**Hand-over after customer visit: low folding beach chair**

The customer is a chain of seaside and holiday shops. It wants a low folding beach chair with one sitting position, for people who sit near the water with their legs stretched out. It is a cheap seasonal article, at 200,000 a year, sold assembled with no loose parts.

**In use**
- Front edge of the seat no more than 160 mm above the sand; back reclined 15 to 25 degrees.
- Seat at least 400 mm wide over its edges and 260 mm deep.
- Carries a sitter of 86 kg (845 N) who also leans back with 250 N, without tipping or bending for good.
- Stands on soft, dry sand without digging in.
- Lives in sun, salt water and blown sand.

**Carrying**
- Folded, no larger than 700 x 570 x 160 mm, so that several fit in a car boot.
- No more than 2.7 kg.
- One person folds it with 50 N or less at the top of the back. It must stay shut when carried by one hand.

It mates with nothing but the sand and the sitter. The customer named no standard.

**The maker** bends and coats metal tube and sews cloth. He wants one set of bending dies for the whole chair. His sewing room can't fold cloth again across an edge that is already folded.

The designer's answer:

## What the sitter does to the chair

The sitter puts 845 N on the seat, and I take the 250 N square to the back. Two things follow from the low seat: the feet must reach well ahead of and behind the sitter, and the cloth must not sag far.

A cloth that sags pulls its side tubes inward. At an assumed 60 mm of sag over the 423 mm between the tubes, each takes 845 × 423 / (8 × 60) = 745 N inward, more than its share of the weight. So the frames must resist being drawn together as well as pushed down.

## A back that folds but needs no catch

| Layout | At the brief's limits | Verdict |
|---|---|---|
| Two crossed frames, the back running straight to the sand | With a 160 mm seat and 25° of recline, the back's foot lands 75 mm ahead of the seat's rear edge. The middle of a 260 mm seat is 130 mm ahead, so the weight falls 55 mm in front of the foot | Tips forward |
| Back pivoted directly on both arm and seat rail | Three frames on three pivots a side form a fixed triangle | Can't fold |
| Back pivoted on the arm only, held by catches | Folds, but needs a catch to release, in blown sand | More pieces, more to jam |
| Back pivoted on the arm and tied to the rear leg by short links | Folds; the upright lands on the rail and stops there | Chosen |

Each side is a loop of four pivots: rail to front leg, arm to upright, upright to links, links to rear leg. The distances round it are 376, 102, 90 and 406 mm. Pushing the top of the back rearward swings its lower end forward. The links then pull the rear of the seat up against the uprights' feet, so leaning back only closes the stop harder.

To fold, the back swings 118° forward until its cloth meets the seat cloth. The bent front legs keep the bundle from being flat, at about 145 mm.

## Staying on top of the sand

The rear feet carry up to about 850 N, when the sitter is at the back edge of the seat and leans. Two bare tube ends would press with 850 / (2 × 285 mm²) = 1.5 MPa. A crossbar with 342 mm of straight tube spreads this to 850 / (342 × 19) = 0.13 MPa. Both ground frames therefore end in a crossbar, which also holds the sides apart. The bars stand 553 mm apart.

Loose dry sand is usually allowed less than 0.1 MPa, even under far wider footings, so the rear bar would still dig in. It needs a broader foot that leaves the bar's drain open, within the 0.3 kg, 15 mm of folded depth and 14 mm of seat height still in hand; trials in such sand must give the width and show whether the front bar needs one too.

Tipping backward: the push on the middle of the back gives 82 N·m about the rear bar. The sitter's weight resists with 845 × 0.147 = 124 N·m even at the rear edge of the cloth. Forward it is safe too: the cloth starts 110 mm behind the front bar.

## Three frames from one tube

All three frames use 19.05 mm tube and a 50 mm bend radius (2.6 diameters), so one set of bending dies serves, with a mandrel for each of the two bores. The wall is 1.2 mm in the seat and front frames and 0.9 mm in the back.

I estimate 220 to 250 MPa in the rails at the rating, against 355 MPa yield. A 0.9 mm wall in both these frames would save 0.37 kg, but the section modulus drops from 283 to 222 mm³ and the stress in the rails rises to about 320 MPa. The back is estimated at 195 MPa with its thin wall.

The rails have no bar at the front, so nothing presses under the thighs and the closed cloth sleeves can slide on. The bare top bar is the handle, with 30 mm for fingers above the cloth. Each U corner is bent 1° open; in the seat and back frames the cloth draws the legs parallel and stays taut.

## The stop and the links

With the sitter in mid-seat and the sand's horizontal grip taken at the front bar:

- rear bar: (845 × 258 + 236 × 358 + 84 × 523) / 553 = 626 N
- both uprights' feet: (626 × 451 − 845 × 156 + 595 × 224) / 335 = 847 N
- all four links: (250 × 158 + 847 × 18) / 92 = 595 N, or about 150 N each

With the sitter at the front edge, the feet take up to 460 N each. A nylon plug in each upright keeps the cut steel off the rail's paint. The upright meets the rail 11° from square, so the crown is an 11° cone that lies along the rail however the plug is turned.

Links sit on both sides of the tubes, so their pull is central. At the upright they stand on a 1.5 mm nylon and a 1 mm steel washer, at the leg on one of 2.5 mm, which keeps them parallel.

## Pivots that hold the chair shut

With no catch, friction must keep the folded chair closed. A plain riveted stack would loosen as paint and nylon bed in. Each 6 mm rivet therefore clamps a disc spring, pressed 0.2 mm for about 600 N, with a thin washer and a nylon spacer. The stack leaves 7.6 mm between the tubes, which also clears the sleeves. The short rivets are rolled to about 450 N. They have no spring and will lose some of this, so the carrying test must use chairs that have bedded in; if those fall open, the short rivets need springs too. I estimate that all eight pivots together hold 2.6 N·m, against 1.6 N·m trying to open a chair that hangs from its top bar.

## Cloth that is folded only once

A hemmed edge would have to be folded again round the tube, which the sewing room can't do. Both slings are plain rectangles, 300 mm along the tubes, with 20 mm tape bound over the long edges from end to end. Each sleeve's end is turned under and caught in the seam. The sleeve and this turn both fold the folded tape again, so the maker must try them; if either fails, the tape must stop short of it.

## Pieces at 200,000 chairs a year

| Piece (per chair) | Material | Process | What it asks of the shape |
|---|---|---|---|
| Front, seat and back frame (1 each) | S355 tube | CNC bent, pierced in a jig, powder coated | One diameter and radius; straights to clamp; drains in the ground bars |
| Link (4) | S235 strip, 1.9 mm | Holes and outline in one die stroke, tumbled, coated | Holes wider than the strip is thick |
| Long and short rivets (4 + 4) | C10C steel, zinc plated; harder wire for the long ones | Cold headed, tail rolled over at assembly | Low head, shallow hollow tail |
| Spacer (4), stop plug (2) | PA6, UV-stabilised | Injection moulded | Straight pull, draft, a cored and fluted shank for the plug |
| Slings (2) | Coated 600 denier polyester | Die cut, bound, sewn | Plain rectangles |
| End caps, washers, disc springs, tape | Stock | Bought | Stock sizes |

Holes are 0.4 mm over the rivets; powder and zinc take about 0.16 of that.

## Closing up the chair

1. Press the caps and stop plugs into the tubes; slide the finished slings on.
2. Join back and seat with the links, and roll the short rivets.
3. Thread washers, springs and spacers on the long rivets in the front frame.
4. Draw these rivets back flush with their stacks, slide seat and back in between the arms, push the rivets home and roll their tails to force, not to length.

The sleeves are now captive.

## Against the brief

| Target | Verdict |
|---|---|
| Seat front up to 160 mm | Met without the broader foot: cloth 133, rail caps 146 |
| Recline 15 to 25° | Met: 19.5° |
| Seat 400 x 260 mm | Met: 462 x 300 |
| Folded 700 x 570 x 160 mm | Met without the broader foot: about 636 x 518 x 145 |
| 2.7 kg | Met without the broader foot: about 2.4, of which the tubes are (67.3 × 2981 + 51.3 × 1330) mm³ × 7.85 mg = 2.11 kg |
| 86 kg plus 250 N, no tipping | Met: 124 against 82 N·m |
| The same, no lasting bend | To be tested; estimate 250 of 355 MPa in the tubes, 255 of 400 in the long rivets |
| Soft sand | Missed by the estimate: 0.13 MPa, against less than 0.1; to be tested |
| Fold with 50 N | To be tested; estimate 12 to 23 N |
| Stays shut when carried | To be tested; estimate 2.6 against 1.6 N·m |
| Sun, salt, sand | To be tested: cloth and nylon in UV, tubes and rivets in salt, pivots in sand |
| Assembled, no loose parts | Met |
| One set of bending dies; no second fold | Dies met: 50 mm radius throughout. Fold open until the maker has tried the tape |
| Cheap | Not costed; needs prices at 200,000 a year before release |

Weak spots, all still open:

- Someone who drops hard onto the rear of the seat can set the rails slightly: at 1.5 times the load the estimate is up to 1.5 × 250 = 375 MPa, over the 355 MPa yield. The seat frame needs tube that yields at 420 MPa or more, such as E420. This stretches less than S355, so a trial must show that it bends to 50 mm without splitting.
- The long rivets are estimated at up to 255 MPa, against 280 for soft wire. A drop as hard onto the front edge of the seat would bring them to 1.5 × 255 = 383 MPa, and they hold the sitter up. So their wire is drawn hard, to yield at 400 MPa or more; trials must show that its tail still rolls without splitting. With only 4% in hand on an estimate, a drop test must also show that the shank stays straight, or it must be thicker.
- The grip of caps and plugs needs a pull test.
- Nothing is watertight, and the back frame has no drain of its own. Salt water left in it would rust the 0.9 mm wall from inside, so each stop plug lets it out. Eight flutes between its ribs lead from the gap round the shank out under the tube's end, and a 3 mm hole through the crown empties the hollow, where the last drops touch only nylon. Salt trials must show whether the film that clings in the gap still rusts the wall.

I have yet to put the broader foot and the stronger seat frame into the model. They hold up the release.

design.py (build123d, millimetres) builds the pieces and their assembly, and ends with product, the parts list, where each made piece names the folder of its shop programs. Its other words: bodies: what moves as one, the first standing still; joins: how the copies of a body hold; joints: a tree, each at 0 in the pose drawn; holds_by: the pair that keeps a setting, or hand, or load; lifted: off the floor for this move; stops: copies that meet at the end of a range; loops: pins that close a linkage; cables: drawn only; order: each copy with the way it comes from, and how far; show: about six seconds of the product at work; seat: steadied by a rider; carries: the load of its use; yearly: how many are made in a year; spec: the ratings, loads, sizes and flows of such a product; aside: pushed off its place meanwhile.

FILE: design.py
"""Low folding sand chair: three bent tubes and two pairs of links make a four-bar loop that carries two cloth slings."""
from math import atan2, cos, degrees, dist, radians, sin, sqrt, tan

from build123d import *


SIDES = (-1, 1)  # left, right

# Tube; its lengths run between the corners of the centre line
TUBE_D = 19.05
TUBE_R = TUBE_D / 2
WALL, BACK_WALL = 1.2, 0.9  # of the two frames that carry the seat, and of the back
BEND_R = 50
TOE_OUT = 1  # degrees that each corner of a U is left open; the slings draw the legs parallel and stay taut
DRAIN_D = 3  # of the vents in the rear legs, of a drain under the middle of each foot bar, and of the stop plugs' drains

# Front frame: foot bar, legs, knees and arms
LEG_ANGLE = 50.5
LEG = 209
LEG_PIVOT = 160
ARM_ANGLE = 6.5
ARM_PIVOT = 339
ARM_TAIL = 18

# Seat frame: foot bar, rear legs and rails
FRAME_X = 221  # rails and uprights, from the middle of the chair
REAR_LEG_ANGLE = 36
REAR_LEG = 120
REAR_PIVOT = 67
VENT_AT = 76
RAIL_ANGLE = 8.5
RAIL_NOSE = 23

# Back frame, from the top bar down
BACK_LEAN = 19.5
BACK_PIVOT = 348
LINK_PIVOT = BACK_PIVOT + 102
FOLD = 118.2  # forward about the arms' rivets, until the back lies on the seat

# Links, washers and spacers
LINK_W = 16
LINK_T = 1.9
NYLON_WASHER_D, NYLON_WASHER_BORE = 15, 5.3  # wide plastic washers M5
LINK_WASHER_T = 1.5
SMALL_WASHER_D, SMALL_WASHER_T, SMALL_WASHER_BORE = 10, 1, 5.3  # ISO 7089 M5
LEG_WASHER_T = LINK_WASHER_T + SMALL_WASHER_T  # keeps the links parallel
WASHER_D, WASHER_T, WASHER_BORE = 12.7, 0.8, 6.7  # thin 1/4 inch washer
DISC_D, DISC_T, DISC_BORE, DISC_FREE = 12.5, 0.7, 6.2, 1  # DIN 2093 A 12.5
DISC_H = DISC_FREE - 0.2  # as fitted; it presses with about 600 N
SPACER_D = 11
SPACER_L = 6  # to the bottom of its saddle
SADDLE_R = TUBE_R + 0.2  # room for the powder coat

# Semi-tubular rivets: shank, head, and the bore in the tail
LONG_D, LONG_HEAD, LONG_BORE = 6, 11, 4.2  # shank and bore
SHORT_D, SHORT_HEAD, SHORT_BORE = 4.8, 10, 3.4  # shank and bore
HEAD_H, HEAD_RIM = 1.8, 0.6
TAIL_DEPTH, TAIL_CONE = 1, 0.6  # of the bore that stays under the roll
ROLL_R = 0.35
PIVOT_PLAY = 0.4  # powder and zinc take about 0.16 of it
LONG_HOLE, SHORT_HOLE = LONG_D + PIVOT_PLAY, SHORT_D + PIVOT_PLAY

# Plugs; their shanks end short of the rivets
FLANGE, FLANGE_EDGE = 2, 0.8
SHANK_L = 11
FINS, FIN_T, FIN_H, FIN_PITCH, CAP_WALL = 4, 0.9, 1.2, 2.4, 1.2  # of the end cap
STOP_RIM = 3  # nylon between the upright's cut end and the rail
STOP_FLAT = 5  # across the tip of the stop plug's crown
SHANK_PLAY, SHANK_WALL = 0.5, 1.5
CORE_L, CORE_FILLET = SHANK_L + 1, 0.8
RIBS, RIB_W, RIB_LEAD = 8, 1.3, 2
RIB_CRUSH = 0.1  # a side, dry; the nylon swells by half as much again
FLUTE, FLUTE_OUT = 0.5, 1.5  # depth of the drains along the stop plug's shank, of which the draft takes 0.2, and of their ways out under the tube's end
DRAFT = 1

# Slings
CLOTH = 0.5
SLING_L = 300
SLING_START = 8  # from the long rivets
SEAM_X = 187
SEAM_LAP = 12
SEAM_R = 5
TUCK_R = 0.5  # the sleeve's end is turned under and caught by both rows of the seam
TAPE_W, TAPE_T = 20, 0.3  # self-coloured binding in place of a turned hem, which can't be folded again round the tubes
SEAM_GAP = 2 * (TUCK_R + TAPE_T) + CLOTH  # between panel and sleeve, for the tuck and the binding
SLEEVE_R = TUBE_R + TAPE_T / 2  # the binding inside a sleeve is squeezed against the tube
THREAD_D = 0.6
HEM_STITCH = 7  # from the edge
SEAM_ROWS = (SEAM_X - 1, SEAM_X - 9)


def step(point, length, angle):
    """The point (y, z) that lies length away, at an angle above the rearward level."""
    return point[0] + length * cos(radians(angle)), point[1] + length * sin(radians(angle))


def way(angle):
    return [0, *step((0, 0), 1, angle)]


# The loop, seen from the side. Pivots: A rail to leg, B arm to upright, C upright to links, D links to rear leg
BACK_ANGLE = 90 - BACK_LEAN
FRONT_FOOT = (0, TUBE_R)
A = step(FRONT_FOOT, LEG_PIVOT, LEG_ANGLE)
B = step(step(FRONT_FOOT, LEG, LEG_ANGLE), ARM_PIVOT, ARM_ANGLE)
TOP = step(B, BACK_PIVOT, BACK_ANGLE)
C = step(TOP, -LINK_PIVOT, BACK_ANGLE)
RAIL_PIVOT = (A[1] - TUBE_R - REAR_LEG * sin(radians(REAR_LEG_ANGLE))) / sin(radians(RAIL_ANGLE))  # both feet on the floor
RAIL = RAIL_PIVOT + RAIL_NOSE
ARM = ARM_PIVOT + ARM_TAIL
REAR_FOOT = step(step(A, RAIL_PIVOT, -RAIL_ANGLE), REAR_LEG, -REAR_LEG_ANGLE)
D = step(REAR_FOOT, -REAR_PIVOT, -REAR_LEG_ANGLE)
LINK_PITCH = dist(C, D)
LINK_ANGLE = degrees(atan2(C[1] - D[1], C[0] - D[0]))

# The upright is as long as lets its plug stand on the rail
TOP_OVER_RAIL = (TOP[0] - A[0]) * sin(radians(RAIL_ANGLE)) + (TOP[1] - A[1]) * cos(radians(RAIL_ANGLE))
STOP_TILT = BACK_LEAN - RAIL_ANGLE
STOP_SLOPE = tan(radians(STOP_TILT))
UPRIGHT = (TOP_OVER_RAIL - TUBE_R) / cos(radians(STOP_TILT)) - STOP_RIM - TUBE_R * STOP_SLOPE

# The stacks on the rivets. The long ones are set against their disc springs, the short ones to about 450 N: the folded chair stays shut
ARM_X = FRAME_X + TUBE_D + SPACER_L + DISC_H + WASHER_T
LONG_GRIP = ARM_X - FRAME_X + TUBE_D
LINK_OFF = TUBE_R + LEG_WASHER_T
SHORT_GRIP = 2 * (LINK_OFF + LINK_T)

# Frames; a hole is ((y, z), diameter), and drain is the angle at which the floor lies from the legs
FRONT_KNEE, REAR_KNEE = ARM_ANGLE - LEG_ANGLE, REAR_LEG_ANGLE - RAIL_ANGLE
FRONT_SHAPE = dict(half_width=ARM_X, wall=WALL, leg=LEG, knee=FRONT_KNEE, run=ARM, drain=-90 - LEG_ANGLE,
                   holes=[((LEG_PIVOT, 0), LONG_HOLE), (step((LEG, 0), ARM_PIVOT, FRONT_KNEE), LONG_HOLE)])
SEAT_SHAPE = dict(half_width=FRAME_X, wall=WALL, leg=REAR_LEG, knee=REAR_KNEE, run=RAIL, drain=90 + REAR_LEG_ANGLE,
                  holes=[((REAR_PIVOT, 0), SHORT_HOLE), (step((REAR_LEG, 0), RAIL_PIVOT, REAR_KNEE), LONG_HOLE)])
BACK_SHAPE = dict(half_width=FRAME_X, wall=BACK_WALL, leg=UPRIGHT, holes=[((BACK_PIVOT, 0), LONG_HOLE), ((LINK_PIVOT, 0), SHORT_HOLE)])

# A sleeve leaves its seam at a slope, and wraps the tube
REACH, RISE = FRAME_X - SEAM_X, SEAM_R + CLOTH + SEAM_GAP / 2
SLEEVE_SLANT = sqrt(REACH**2 + RISE**2 - (SLEEVE_R + CLOTH + SEAM_R) ** 2)
SLEEVE_ANGLE = degrees(atan2(SLEEVE_R + CLOTH + SEAM_R, SLEEVE_SLANT) - atan2(RISE, REACH))


def bent_frame(half_width, wall, leg, holes, knee=0, run=0, drain=None):
    """A U of tube: its bar on the x axis, its legs along y, each bent on by knee into a further run."""
    side = [(0, 0), (leg, 0)] + ([step((leg, 0), run, knee)] if run else [])
    with BuildPart() as frame:
        with BuildLine() as path:
            FilletPolyline(*[(-half_width, *p) for p in side[::-1]], *[(half_width, *p) for p in side], radius=BEND_R)
        with BuildSketch(Plane(path.line @ 0, x_dir=(1, 0, 0), z_dir=path.line % 0)):
            Circle(TUBE_R)
            Circle(TUBE_R - wall, mode=Mode.SUBTRACT)
        sweep()
        with BuildSketch(Plane.YZ):
            for place, size in holes:
                with Locations(place):
                    Circle(size / 2)
        extrude(amount=half_width + TUBE_D, both=True, mode=Mode.SUBTRACT)
        if drain:
            with BuildSketch(Plane((0, 0, 0), z_dir=way(drain))):
                Circle(DRAIN_D / 2)
            extrude(amount=TUBE_D, mode=Mode.SUBTRACT)
    return frame.part


def make_front_frame():
    return bent_frame(**FRONT_SHAPE)


def make_seat_frame():
    with BuildPart() as frame:
        add(bent_frame(**SEAT_SHAPE))
        with BuildSketch():  # a small vent under each rear leg
            with Locations((-FRAME_X, VENT_AT), (FRAME_X, VENT_AT)):
                Circle(DRAIN_D / 2)
        extrude(amount=TUBE_D, mode=Mode.SUBTRACT)
    return frame.part


def make_back_frame():
    return bent_frame(**BACK_SHAPE)


def make_link():
    with BuildPart() as link:
        with BuildSketch():
            SlotCenterToCenter(LINK_PITCH, LINK_W, rotation=90)
            with GridLocations(0, LINK_PITCH, 1, 2):
                Circle(SHORT_HOLE / 2, mode=Mode.SUBTRACT)
        extrude(amount=LINK_T / 2, both=True)
    return link.part


def rivet(size, head, tail_bore, grip):
    """As set: the oval head bears on z = 0, and the hollow tail is rolled over at z = -grip."""
    shank, bore = size / 2, tail_bore / 2
    roll, lip = shank + ROLL_R, ROLL_R + shank - bore
    with BuildPart() as pin:
        with BuildSketch(Plane.XZ):
            with BuildLine():
                TangentArc((0, HEAD_H), (head / 2, HEAD_RIM), tangent=(1, 0))
                Polyline((head / 2, HEAD_RIM), (head / 2, 0), (shank, 0), (shank, -grip))
                CenterArc((roll, -grip), ROLL_R, 180, 180)
                Line((roll + ROLL_R, -grip), (roll + lip, -grip))
                CenterArc((roll, -grip), lip, 180, 180)
                Polyline((bore, -grip), (bore, TAIL_DEPTH - grip), (0, TAIL_DEPTH + TAIL_CONE - grip), (0, HEAD_H))
            make_face()
        revolve(axis=Axis.Z)
    return pin.part


def make_long_rivet():
    return rivet(LONG_D, LONG_HEAD, LONG_BORE, LONG_GRIP)


def make_short_rivet():
    return rivet(SHORT_D, SHORT_HEAD, SHORT_BORE, SHORT_GRIP)


def make_spacer():
    """Flat at z = 0; its other end is a saddle for a tube that runs along y."""
    with BuildPart() as spacer:
        with BuildSketch():
            Circle(SPACER_D / 2)
        extrude(amount=SPACER_L + TUBE_R, taper=DRAFT)
        Hole(LONG_HOLE / 2)
        with BuildSketch(Plane.XZ):
            with Locations((0, SPACER_L + SADDLE_R)):
                Circle(SADDLE_R)
        extrude(amount=SPACER_D, both=True, mode=Mode.SUBTRACT)
    return spacer.part


def make_end_cap():
    """A stock push-in plug for walls of 1 to 2 mm; its oversize fins are drawn as they lie in the bore"""
    bore = TUBE_R - WALL
    with BuildPart() as cap:
        with BuildSketch():
            Circle(TUBE_R)
        extrude(amount=FLANGE)
        fillet(cap.edges().sort_by(Axis.Z)[-1], FLANGE_EDGE)
        with BuildSketch(Plane.XZ):
            with Locations((bore - FIN_H - CAP_WALL / 2, -SHANK_L / 2)):
                Rectangle(CAP_WALL, SHANK_L)
            with Locations((bore - FIN_H / 2, -SHANK_L / 2)), GridLocations(0, FIN_PITCH, 1, FINS):
                Rectangle(FIN_H, FIN_T)
        revolve(axis=Axis.Z)
    return cap.part


def make_stop_plug():
    """Crush ribs grip the upright's bore. The crown is a flat cone, which lies along the seat rail however the plug is turned."""
    bore = TUBE_R - BACK_WALL
    radius, crest = bore - SHANK_PLAY, bore + RIB_CRUSH
    edge, tip = [(r, STOP_RIM + (TUBE_R - r) * STOP_SLOPE) for r in (TUBE_R - STOP_RIM * tan(radians(DRAFT)), STOP_FLAT / 2)]
    with BuildPart() as plug:
        with BuildSketch():
            with PolarLocations(radius, RIBS):
                Rectangle(2 * SHANK_WALL, RIB_W)
        extrude(amount=-SHANK_L, taper=DRAFT)
        with BuildSketch(Plane.XZ):
            Polygon((0, 0), (0, -SHANK_L), (radius - SHANK_PLAY, -SHANK_L), (crest, RIB_LEAD - SHANK_L), (crest, 0), align=None)
        revolve(axis=Axis.Z, mode=Mode.INTERSECT)
        with BuildSketch():
            Circle(radius)
        extrude(amount=-SHANK_L, taper=DRAFT)
        with BuildSketch(Plane.XZ) as crown:
            Polygon((0, 0), (TUBE_R, 0), edge, tip, (0, tip[1]), align=None)
            fillet(crown.vertices().sort_by(Axis.X)[-2], FLANGE_EDGE)
        revolve(axis=Axis.Z)
        with BuildPart(mode=Mode.SUBTRACT) as core:
            with BuildSketch(Plane.XY.offset(-SHANK_L)):
                Circle(radius - SHANK_WALL)
            extrude(amount=CORE_L, taper=DRAFT)
            fillet(core.edges().sort_by(Axis.Z)[-1], CORE_FILLET)
        with BuildSketch(Plane.XY.offset(-SHANK_L)):  # flutes between the ribs drain the gap round the shank
            with PolarLocations(radius - FLUTE, RIBS, start_angle=180 / RIBS):
                Rectangle(TUBE_R, DRAIN_D, align=(Align.MIN, Align.CENTER))
        extrude(amount=SHANK_L + FLUTE_OUT, taper=DRAFT, mode=Mode.SUBTRACT)
        Hole(DRAIN_D / 2)  # drains the hollow
    return plug.part


def along_cloth(section):
    """Sweeps a section (y, z) from the panel's middle round a tube, back to the seam and into the tuck, to both sides."""
    middle = (SEAM_GAP + CLOTH) / 2
    with BuildPart() as cloth:
        with BuildLine(Plane.XZ) as path:
            panel = Line((0, middle), (SEAM_X, middle))
            up = JernArc(panel @ 1, panel % 1, SEAM_R + CLOTH / 2, SLEEVE_ANGLE)
            slant = PolarLine(up @ 1, SLEEVE_SLANT, SLEEVE_ANGLE)
            wrap = JernArc(slant @ 1, slant % 1, SLEEVE_R + CLOTH / 2, -180 - 2 * SLEEVE_ANGLE)
            back = PolarLine(wrap @ 1, SLEEVE_SLANT, 180 - SLEEVE_ANGLE)
            down = JernArc(back @ 1, back % 1, SEAM_R + CLOTH / 2, SLEEVE_ANGLE)
            lap = PolarLine(down @ 1, SEAM_LAP, 180)
            fold = JernArc(lap @ 1, lap % 1, TUCK_R + CLOTH / 2, -180)
            PolarLine(fold @ 1, SEAM_LAP, 0)
        with BuildSketch(Plane.YZ):
            with Locations((0, middle)):
                add(section)
        sweep(path=path.line)
        mirror(about=Plane.YZ)
    return cloth.part


def make_sling():
    """A plain rectangle of cloth, which runs round a tube at each side and is sewn to itself."""
    return along_cloth(Rectangle(SLING_L, CLOTH))


def make_binding():
    """Tape folded over the sling's +y edge from end to end, so that it runs round the tubes and through both seams."""
    fold = (TAPE_W - CLOTH) / 2
    with BuildSketch() as section:
        with Locations((SLING_L / 2 + TAPE_T - fold / 2, 0)):
            Rectangle(fold, CLOTH + 2 * TAPE_T)
        fillet(section.vertices().group_by(Axis.X)[-1], TAPE_T)
        Rectangle(SLING_L, CLOTH, mode=Mode.SUBTRACT)
    return along_cloth(section.sketch)


def ring(outside, thickness, bore):
    with BuildPart() as washer:
        with BuildSketch():
            Circle(outside / 2)
            Circle(bore / 2, mode=Mode.SUBTRACT)
        extrude(amount=thickness)
    return washer.part


def make_link_washer():
    return ring(NYLON_WASHER_D, LINK_WASHER_T, NYLON_WASHER_BORE)


def make_leg_washer():
    return ring(NYLON_WASHER_D, LEG_WASHER_T, NYLON_WASHER_BORE)


def make_small_washer():
    return ring(SMALL_WASHER_D, SMALL_WASHER_T, SMALL_WASHER_BORE)


def make_washer():
    return ring(WASHER_D, WASHER_T, WASHER_BORE)


def make_disc_spring():
    """As fitted: its outer edge stands on the washer at z = 0."""
    outer, inner = DISC_D / 2, DISC_BORE / 2
    with BuildPart() as disc:
        with BuildSketch(Plane.XZ):
            Polygon((outer, 0), (outer, DISC_T), (inner, DISC_H), (inner, DISC_H - DISC_T), align=None)
        revolve(axis=Axis.Z)
    return disc.part


def lying(point, angle):
    """In the middle of the chair, with y at that angle."""
    return Location((0, *point), (angle, 0, 0))


def beside(x, side, off, point, angle=0):
    """On a pivot, off to that side of the tube at x, with z pointing away from the tube and y at that angle."""
    return lying(point, angle) * Location((x + side * off, 0, 0), (0, side * 90, 0))


def tube_end(x, point, angle):
    """On a tube's end, with z pointing out of it at that angle."""
    return Location((x, *point), (angle - 90, 0, 0))


def copies(piece, *numbers):
    return [f"{piece}-{n}" for n in numbers]


def each(pieces, *numbers):
    return [name for piece in pieces for name in copies(piece, *numbers)]


def sewn(name, angle, first):
    """The steps that bind a sling's two edges."""
    return {"group": f"{name} cloth", "steps": [
        {"put": [f"{name} sling-1"]},
        {"put": copies("Binding", first), "from": way(angle), "travel": 15},
        {"put": copies("Binding", first + 1), "from": way(180 + angle), "travel": 15}]}


def linked(side, outer):
    """The steps that thread the outer link and its washers on two rivets, push these through both tubes, and thread on the rest."""
    out, inward, inner = [side, 0, 0], [-side, 0, 0], outer + 1
    return [
        {"group": f"links {outer}", "steps": [
            {"put": copies("Link", outer)},
            {"put": copies("Short rivet", outer, inner), "from": out, "travel": 40},
            {"put": each(("Link washer", "Leg washer"), outer), "from": inward, "travel": 40},
            {"put": copies("Small washer", outer), "from": inward, "travel": 40}]},
        {"put": [f"@links {outer}"], "from": out, "travel": 40},
        {"put": each(("Small washer", "Leg washer"), inner), "from": inward, "travel": 15},
        {"put": copies("Link washer", inner), "from": inward, "travel": 15},
        {"put": copies("Link", inner), "from": inward, "travel": 15}]


def stitching(body, place):
    """White thread on a sling's face: two rows along each sleeve, tacked at their ends, and a row along each bound edge."""
    hem, z, r = SLING_L / 2 - HEM_STITCH, SEAM_GAP / 2 + CLOTH + TAPE_T, SLEEVE_R + CLOTH + TAPE_T
    rows = [[((s * x, k * hem, z - TAPE_T / 2), (0, 1, 0)) for k in SIDES] for s in SIDES for x in SEAM_ROWS]
    rows += [[((s * SEAM_X, k * hem, z), (1, 0, 0)) for s in SIDES] for k in SIDES]
    rows += [[((s * x, k * (hem + THREAD_D), z), (-s, 0, 0)) for x in SEAM_ROWS] for s in SIDES for k in SIDES]
    wrap = [((SEAM_X, z), SLEEVE_ANGLE)] + [(step((FRAME_X, 0), r, 90 + a), a) for a in (SLEEVE_ANGLE, *range(-30, -181, -30))]
    rows += [[((s * x, k * hem, h), (s * cos(radians(a)), 0, sin(radians(a)))) for (x, h), a in wrap] for s in SIDES for k in SIDES]
    rays = [[Axis(*ray).located(place) for ray in row] for row in rows]
    return [{"d": THREAD_D, "finish": "white fabric", "through": [[body, ray.position, ray.direction] for ray in row]} for row in rays]


SEAT_SLING = lying(step(A, SLING_START + SLING_L / 2, -RAIL_ANGLE), -RAIL_ANGLE)
BACK_SLING = lying(step(B, SLING_START + SLING_L / 2, BACK_ANGLE), BACK_ANGLE)

# On each long rivet: the tube that the washer lies on, the side it lies on, the pivot, and the slope of the tube in the spacer's saddle
STACKS = [(s * ARM_X, -s, A, -RAIL_ANGLE) for s in SIDES] + [(s * FRAME_X, s, B, ARM_ANGLE) for s in SIDES]

if __name__ == "__main__":
    link, spacer, sling, binding = make_link(), make_spacer(), make_sling(), make_binding()
    link_washer, leg_washer, small_washer = make_link_washer(), make_leg_washer(), make_small_washer()
    washer, disc_spring = make_washer(), make_disc_spring()
    long_rivet, short_rivet, end_cap, stop_plug = make_long_rivet(), make_short_rivet(), make_end_cap(), make_stop_plug()
    link_middle = step(D, LINK_PITCH / 2, LINK_ANGLE)
    faces = [(s, k) for s in SIDES for k in (s, -s)]  # each tube's outer face, then its inner one
    assembly = Compound(children=[
        lying(REAR_FOOT, 180 - REAR_LEG_ANGLE) * make_seat_frame(),  # Seat frame-1
        lying(FRONT_FOOT, LEG_ANGLE) * make_front_frame(),  # Front frame-1
        lying(TOP, 180 + BACK_ANGLE) * make_back_frame(),  # Back frame-1
        SEAT_SLING * sling,  # Seat sling-1
        BACK_SLING * sling,  # Back sling-1
        *[place * Rot(0, 0, turn) * binding for place in (SEAT_SLING, BACK_SLING) for turn in (0, 180)],  # Binding
        *[beside(s * FRAME_X, k, LINK_OFF + LINK_T / 2, link_middle, LINK_ANGLE) * link for s, k in faces],  # Link
        *[beside(s * FRAME_X, k, TUBE_R, C) * small_washer for s, k in faces],  # Small washer
        *[beside(s * FRAME_X, k, TUBE_R + SMALL_WASHER_T, C) * link_washer for s, k in faces],  # Link washer
        *[beside(s * FRAME_X, k, TUBE_R, D) * leg_washer for s, k in faces],  # Leg washer
        *[beside(s * FRAME_X, s, SHORT_GRIP / 2, p) * short_rivet for s in SIDES for p in (C, D)],  # Short rivet
        *[beside(s * ARM_X, s, TUBE_R, p) * long_rivet for p in (A, B) for s in SIDES],  # Long rivet
        *[beside(x, k, TUBE_R, p) * washer for x, k, p, _ in STACKS],  # Washer
        *[beside(x, k, TUBE_R + WASHER_T, p) * disc_spring for x, k, p, _ in STACKS],  # Disc spring
        *[beside(x, k, TUBE_R + WASHER_T + DISC_H, p, angle) * spacer for x, k, p, angle in STACKS],  # Spacer
        *[tube_end(s * FRAME_X, step(A, -RAIL_NOSE, -RAIL_ANGLE), 180 - RAIL_ANGLE) * end_cap for s in SIDES],  # End cap
        *[tube_end(s * ARM_X, step(B, ARM_TAIL, ARM_ANGLE), ARM_ANGLE) * end_cap for s in SIDES],  # End cap
        *[tube_end(s * FRAME_X, step(TOP, -UPRIGHT, BACK_ANGLE), 180 + BACK_ANGLE) * stop_plug for s in SIDES],  # Stop plug
    ])

LEFT, RIGHT = [-1, 0, 0], [1, 0, 0]
TUBE = {"material": "structural steel S355", "finish": "#ececf1 paint"}
STRIP = {"material": "mild steel S235", "finish": "#ececf1 paint"}
NYLON = {"material": "PA6", "finish": "#ececf1 plastic"}  # a UV-stabilised grade
SLING = {"folder": "sling", "material": "fabric", "finish": "#f5a623 fabric"}  # back-coated 600 denier polyester
RIVET = {"material": "cold-heading steel C10C", "finish": "zinc steel", "set": True}
LINK_SET = ("Link", "Short rivet", "Small washer", "Link washer", "Leg washer")
DRAWN_BACK = TUBE_D + 3.4  # a long rivet waits with its unrolled tip flush with its stack
product = {
    "name": "Low folding sand chair",
    "yearly": 200000,

    "pieces": {
        "Seat frame": {"folder": "seat_frame", **TUBE},
        "Front frame": {"folder": "front_frame", **TUBE},
        "Back frame": {"folder": "back_frame", **TUBE},
        "Link": {"folder": "link", **STRIP},
        "Seat sling": SLING,
        "Back sling": SLING,
        "Long rivet": {"folder": "long_rivet", **RIVET, "material": "cold-heading steel C10C, drawn hard"},  # to yield at 400 MPa or more
        "Short rivet": {"folder": "short_rivet", **RIVET},
        "Spacer": {"folder": "spacer", **NYLON},
        "Stop plug": {"folder": "stop_plug", **NYLON},
        "End cap": {"bought": "tube end plug for tube dia. 19.05 x 1-2", "material": "polyethylene", "finish": NYLON["finish"], "grams": 1.3},
        "Binding": {"bought": "polyester binding tape 20 x 0.3, cut to length", "material": "fabric", "finish": SLING["finish"], "grams": 3},
        "Link washer": {"bought": "plastic washer M5, 5.3 x 15 x 1.5, wide, nylon", "material": "pa66", "finish": "white nylon", "grams": 0.26},
        "Leg washer": {"bought": "plastic washer M5, 5.3 x 15 x 2.5, wide, nylon", "material": "pa66", "finish": "white nylon", "grams": 0.44},
        "Small washer": {"bought": "ISO7089 M5"},
        "Washer": {"bought": "thin washer 1/4 inch, 6.7 x 12.7 x 0.8, zinc plated", "material": "zinc steel", "finish": "zinc steel", "grams": 0.6},
        "Disc spring": {"bought": "disc spring DIN 2093 A, 12.5 x 6.2 x 0.7, 660 N", "material": "spring steel 51CrV4", "finish": "zinc steel", "grams": 0.51},
    },
    "bodies": {  # rivets and washers may turn with either side of their pivot
        "seat": ["Seat frame-1", "Seat sling-1", *each(("Binding", "End cap", "Long rivet", "Spacer", "Disc spring", "Washer"), 1, 2)],
        "front": ["Front frame-1", *each(("End cap", "Spacer"), 3, 4)],
        "back": ["Back frame-1", "Back sling-1", *copies("Stop plug", 1, 2), *each(("Binding", "Long rivet", "Disc spring", "Washer"), 3, 4)],
        "left links": each(LINK_SET, 1, 2),
        "right links": each(LINK_SET, 3, 4),
    },
    "joins": [  # each sling is sewn to itself; its closed sleeves are captive on the tubes, which spring out against them
        *[[c, "Seat sling-1", "sew"] for c in copies("Binding", 1, 2)],
        *[[c, "Back sling-1", "sew"] for c in copies("Binding", 3, 4)],
        *[[c, "Seat frame-1", "press"] for c in copies("End cap", 1, 2)],
        *[[c, "Front frame-1", "press"] for c in copies("End cap", 3, 4)],
        *[[c, "Back frame-1", "press"] for c in copies("Stop plug", 1, 2)],
        *[[c, "Seat frame-1", "stake"] for c in copies("Long rivet", 1, 2)],
        *[[c, "Back frame-1", "stake"] for c in copies("Long rivet", 3, 4)],
        *[[c, "Link-2", "stake"] for c in copies("Short rivet", 1, 2)],  # rolled over the inner link
        *[[c, "Link-4", "stake"] for c in copies("Short rivet", 3, 4)],
    ],
    "joints": [
        {"name": "leg", "type": "hinge", "on": "seat", "moves": "front", "at": [0, *A], "axis": RIGHT},
        {"name": "fold", "type": "hinge", "on": "front", "moves": "back", "at": [0, *B], "axis": RIGHT, "range": [0, FOLD], "lifted": True,
         "holds_by": ["Disc spring-3", "Spacer-3"]},  # all eight pivots share this friction
        {"name": "left link", "type": "hinge", "on": "seat", "moves": "left links", "at": [-FRAME_X, *D], "axis": RIGHT},
        {"name": "right link", "type": "hinge", "on": "seat", "moves": "right links", "at": [FRAME_X, *D], "axis": RIGHT},
    ],
    "loops": [
        {"between": ["left links", "back"], "at": [-FRAME_X, *C], "axis": RIGHT},
        {"between": ["right links", "back"], "at": [FRAME_X, *C], "axis": RIGHT},
    ],
    "stops": [
        *[{"joint": "fold", "at": 0, "between": [c, "Seat frame-1"]} for c in copies("Stop plug", 1, 2)],
        {"joint": "fold", "at": FOLD, "between": ["Back sling-1", "Seat sling-1"]},
    ],
    "cables": stitching("seat", SEAT_SLING) + stitching("back", BACK_SLING),  # lock stitches through the cloth, drawn as lines on its face
    "order": [  # every washer and spacer is threaded on its rivet; the tails are rolled when their stacks are complete
        {"put": ["Front frame-1"]},
        {"put": copies("End cap", 3, 4), "from": way(ARM_ANGLE), "travel": 20},
        {"put": copies("Long rivet", 1, 3), "from": LEFT, "travel": 60},
        {"put": copies("Long rivet", 2, 4), "from": RIGHT, "travel": 60},
        *[{"put": [f"{front}-{n}", f"{rear}-{n + 2}"], "from": inward, "travel": 40} for n, inward in ((1, RIGHT), (2, LEFT))
          for front, rear in (("Washer", "Spacer"), ("Disc spring", "Disc spring"), ("Spacer", "Washer"))],
        {"group": "seat and back", "steps": [
            {"put": ["Seat frame-1"]},
            {"put": copies("End cap", 1, 2), "from": way(180 - RAIL_ANGLE), "travel": 20},
            sewn("Seat", -RAIL_ANGLE, 1),
            {"put": ["@Seat cloth"], "from": way(180 - RAIL_ANGLE), "travel": 350},
            {"group": "back", "steps": [
                {"put": ["Back frame-1"]},
                {"put": copies("Stop plug", 1, 2), "from": way(180 + BACK_ANGLE), "travel": 20},
                sewn("Back", BACK_ANGLE, 3),
                {"put": ["@Back cloth"], "from": way(180 + BACK_ANGLE), "travel": 450}]},
            {"put": ["@back"], "from": way(BACK_ANGLE), "travel": 80},
            *linked(-1, 1),
            *linked(1, 3)]},
        {"put": ["@seat and back"], "from": way(-RAIL_ANGLE), "travel": 450,
         "aside": {f"Long rivet-{n}": [s * DRAWN_BACK, 0, 0] for n, s in enumerate(2 * SIDES, 1)}},
    ],
    "show": [{"move": {"fold": FOLD}, "seconds": 3}, {"move": {"fold": 0}, "seconds": 3}],
    "carries": [{"on": ["Seat sling-1"], "newtons": 845}, {"on": ["Back sling-1"], "newtons": 250, "way": way(-BACK_LEAN)}],
    "seat": "Seat sling-1",  # the sitter's weight keeps the chair down when the back is leant on
    "spec": {"size": [514, 635, 540], "grams": 2270, "loads": [{"joint": "fold", "newtons": 200}]},
}
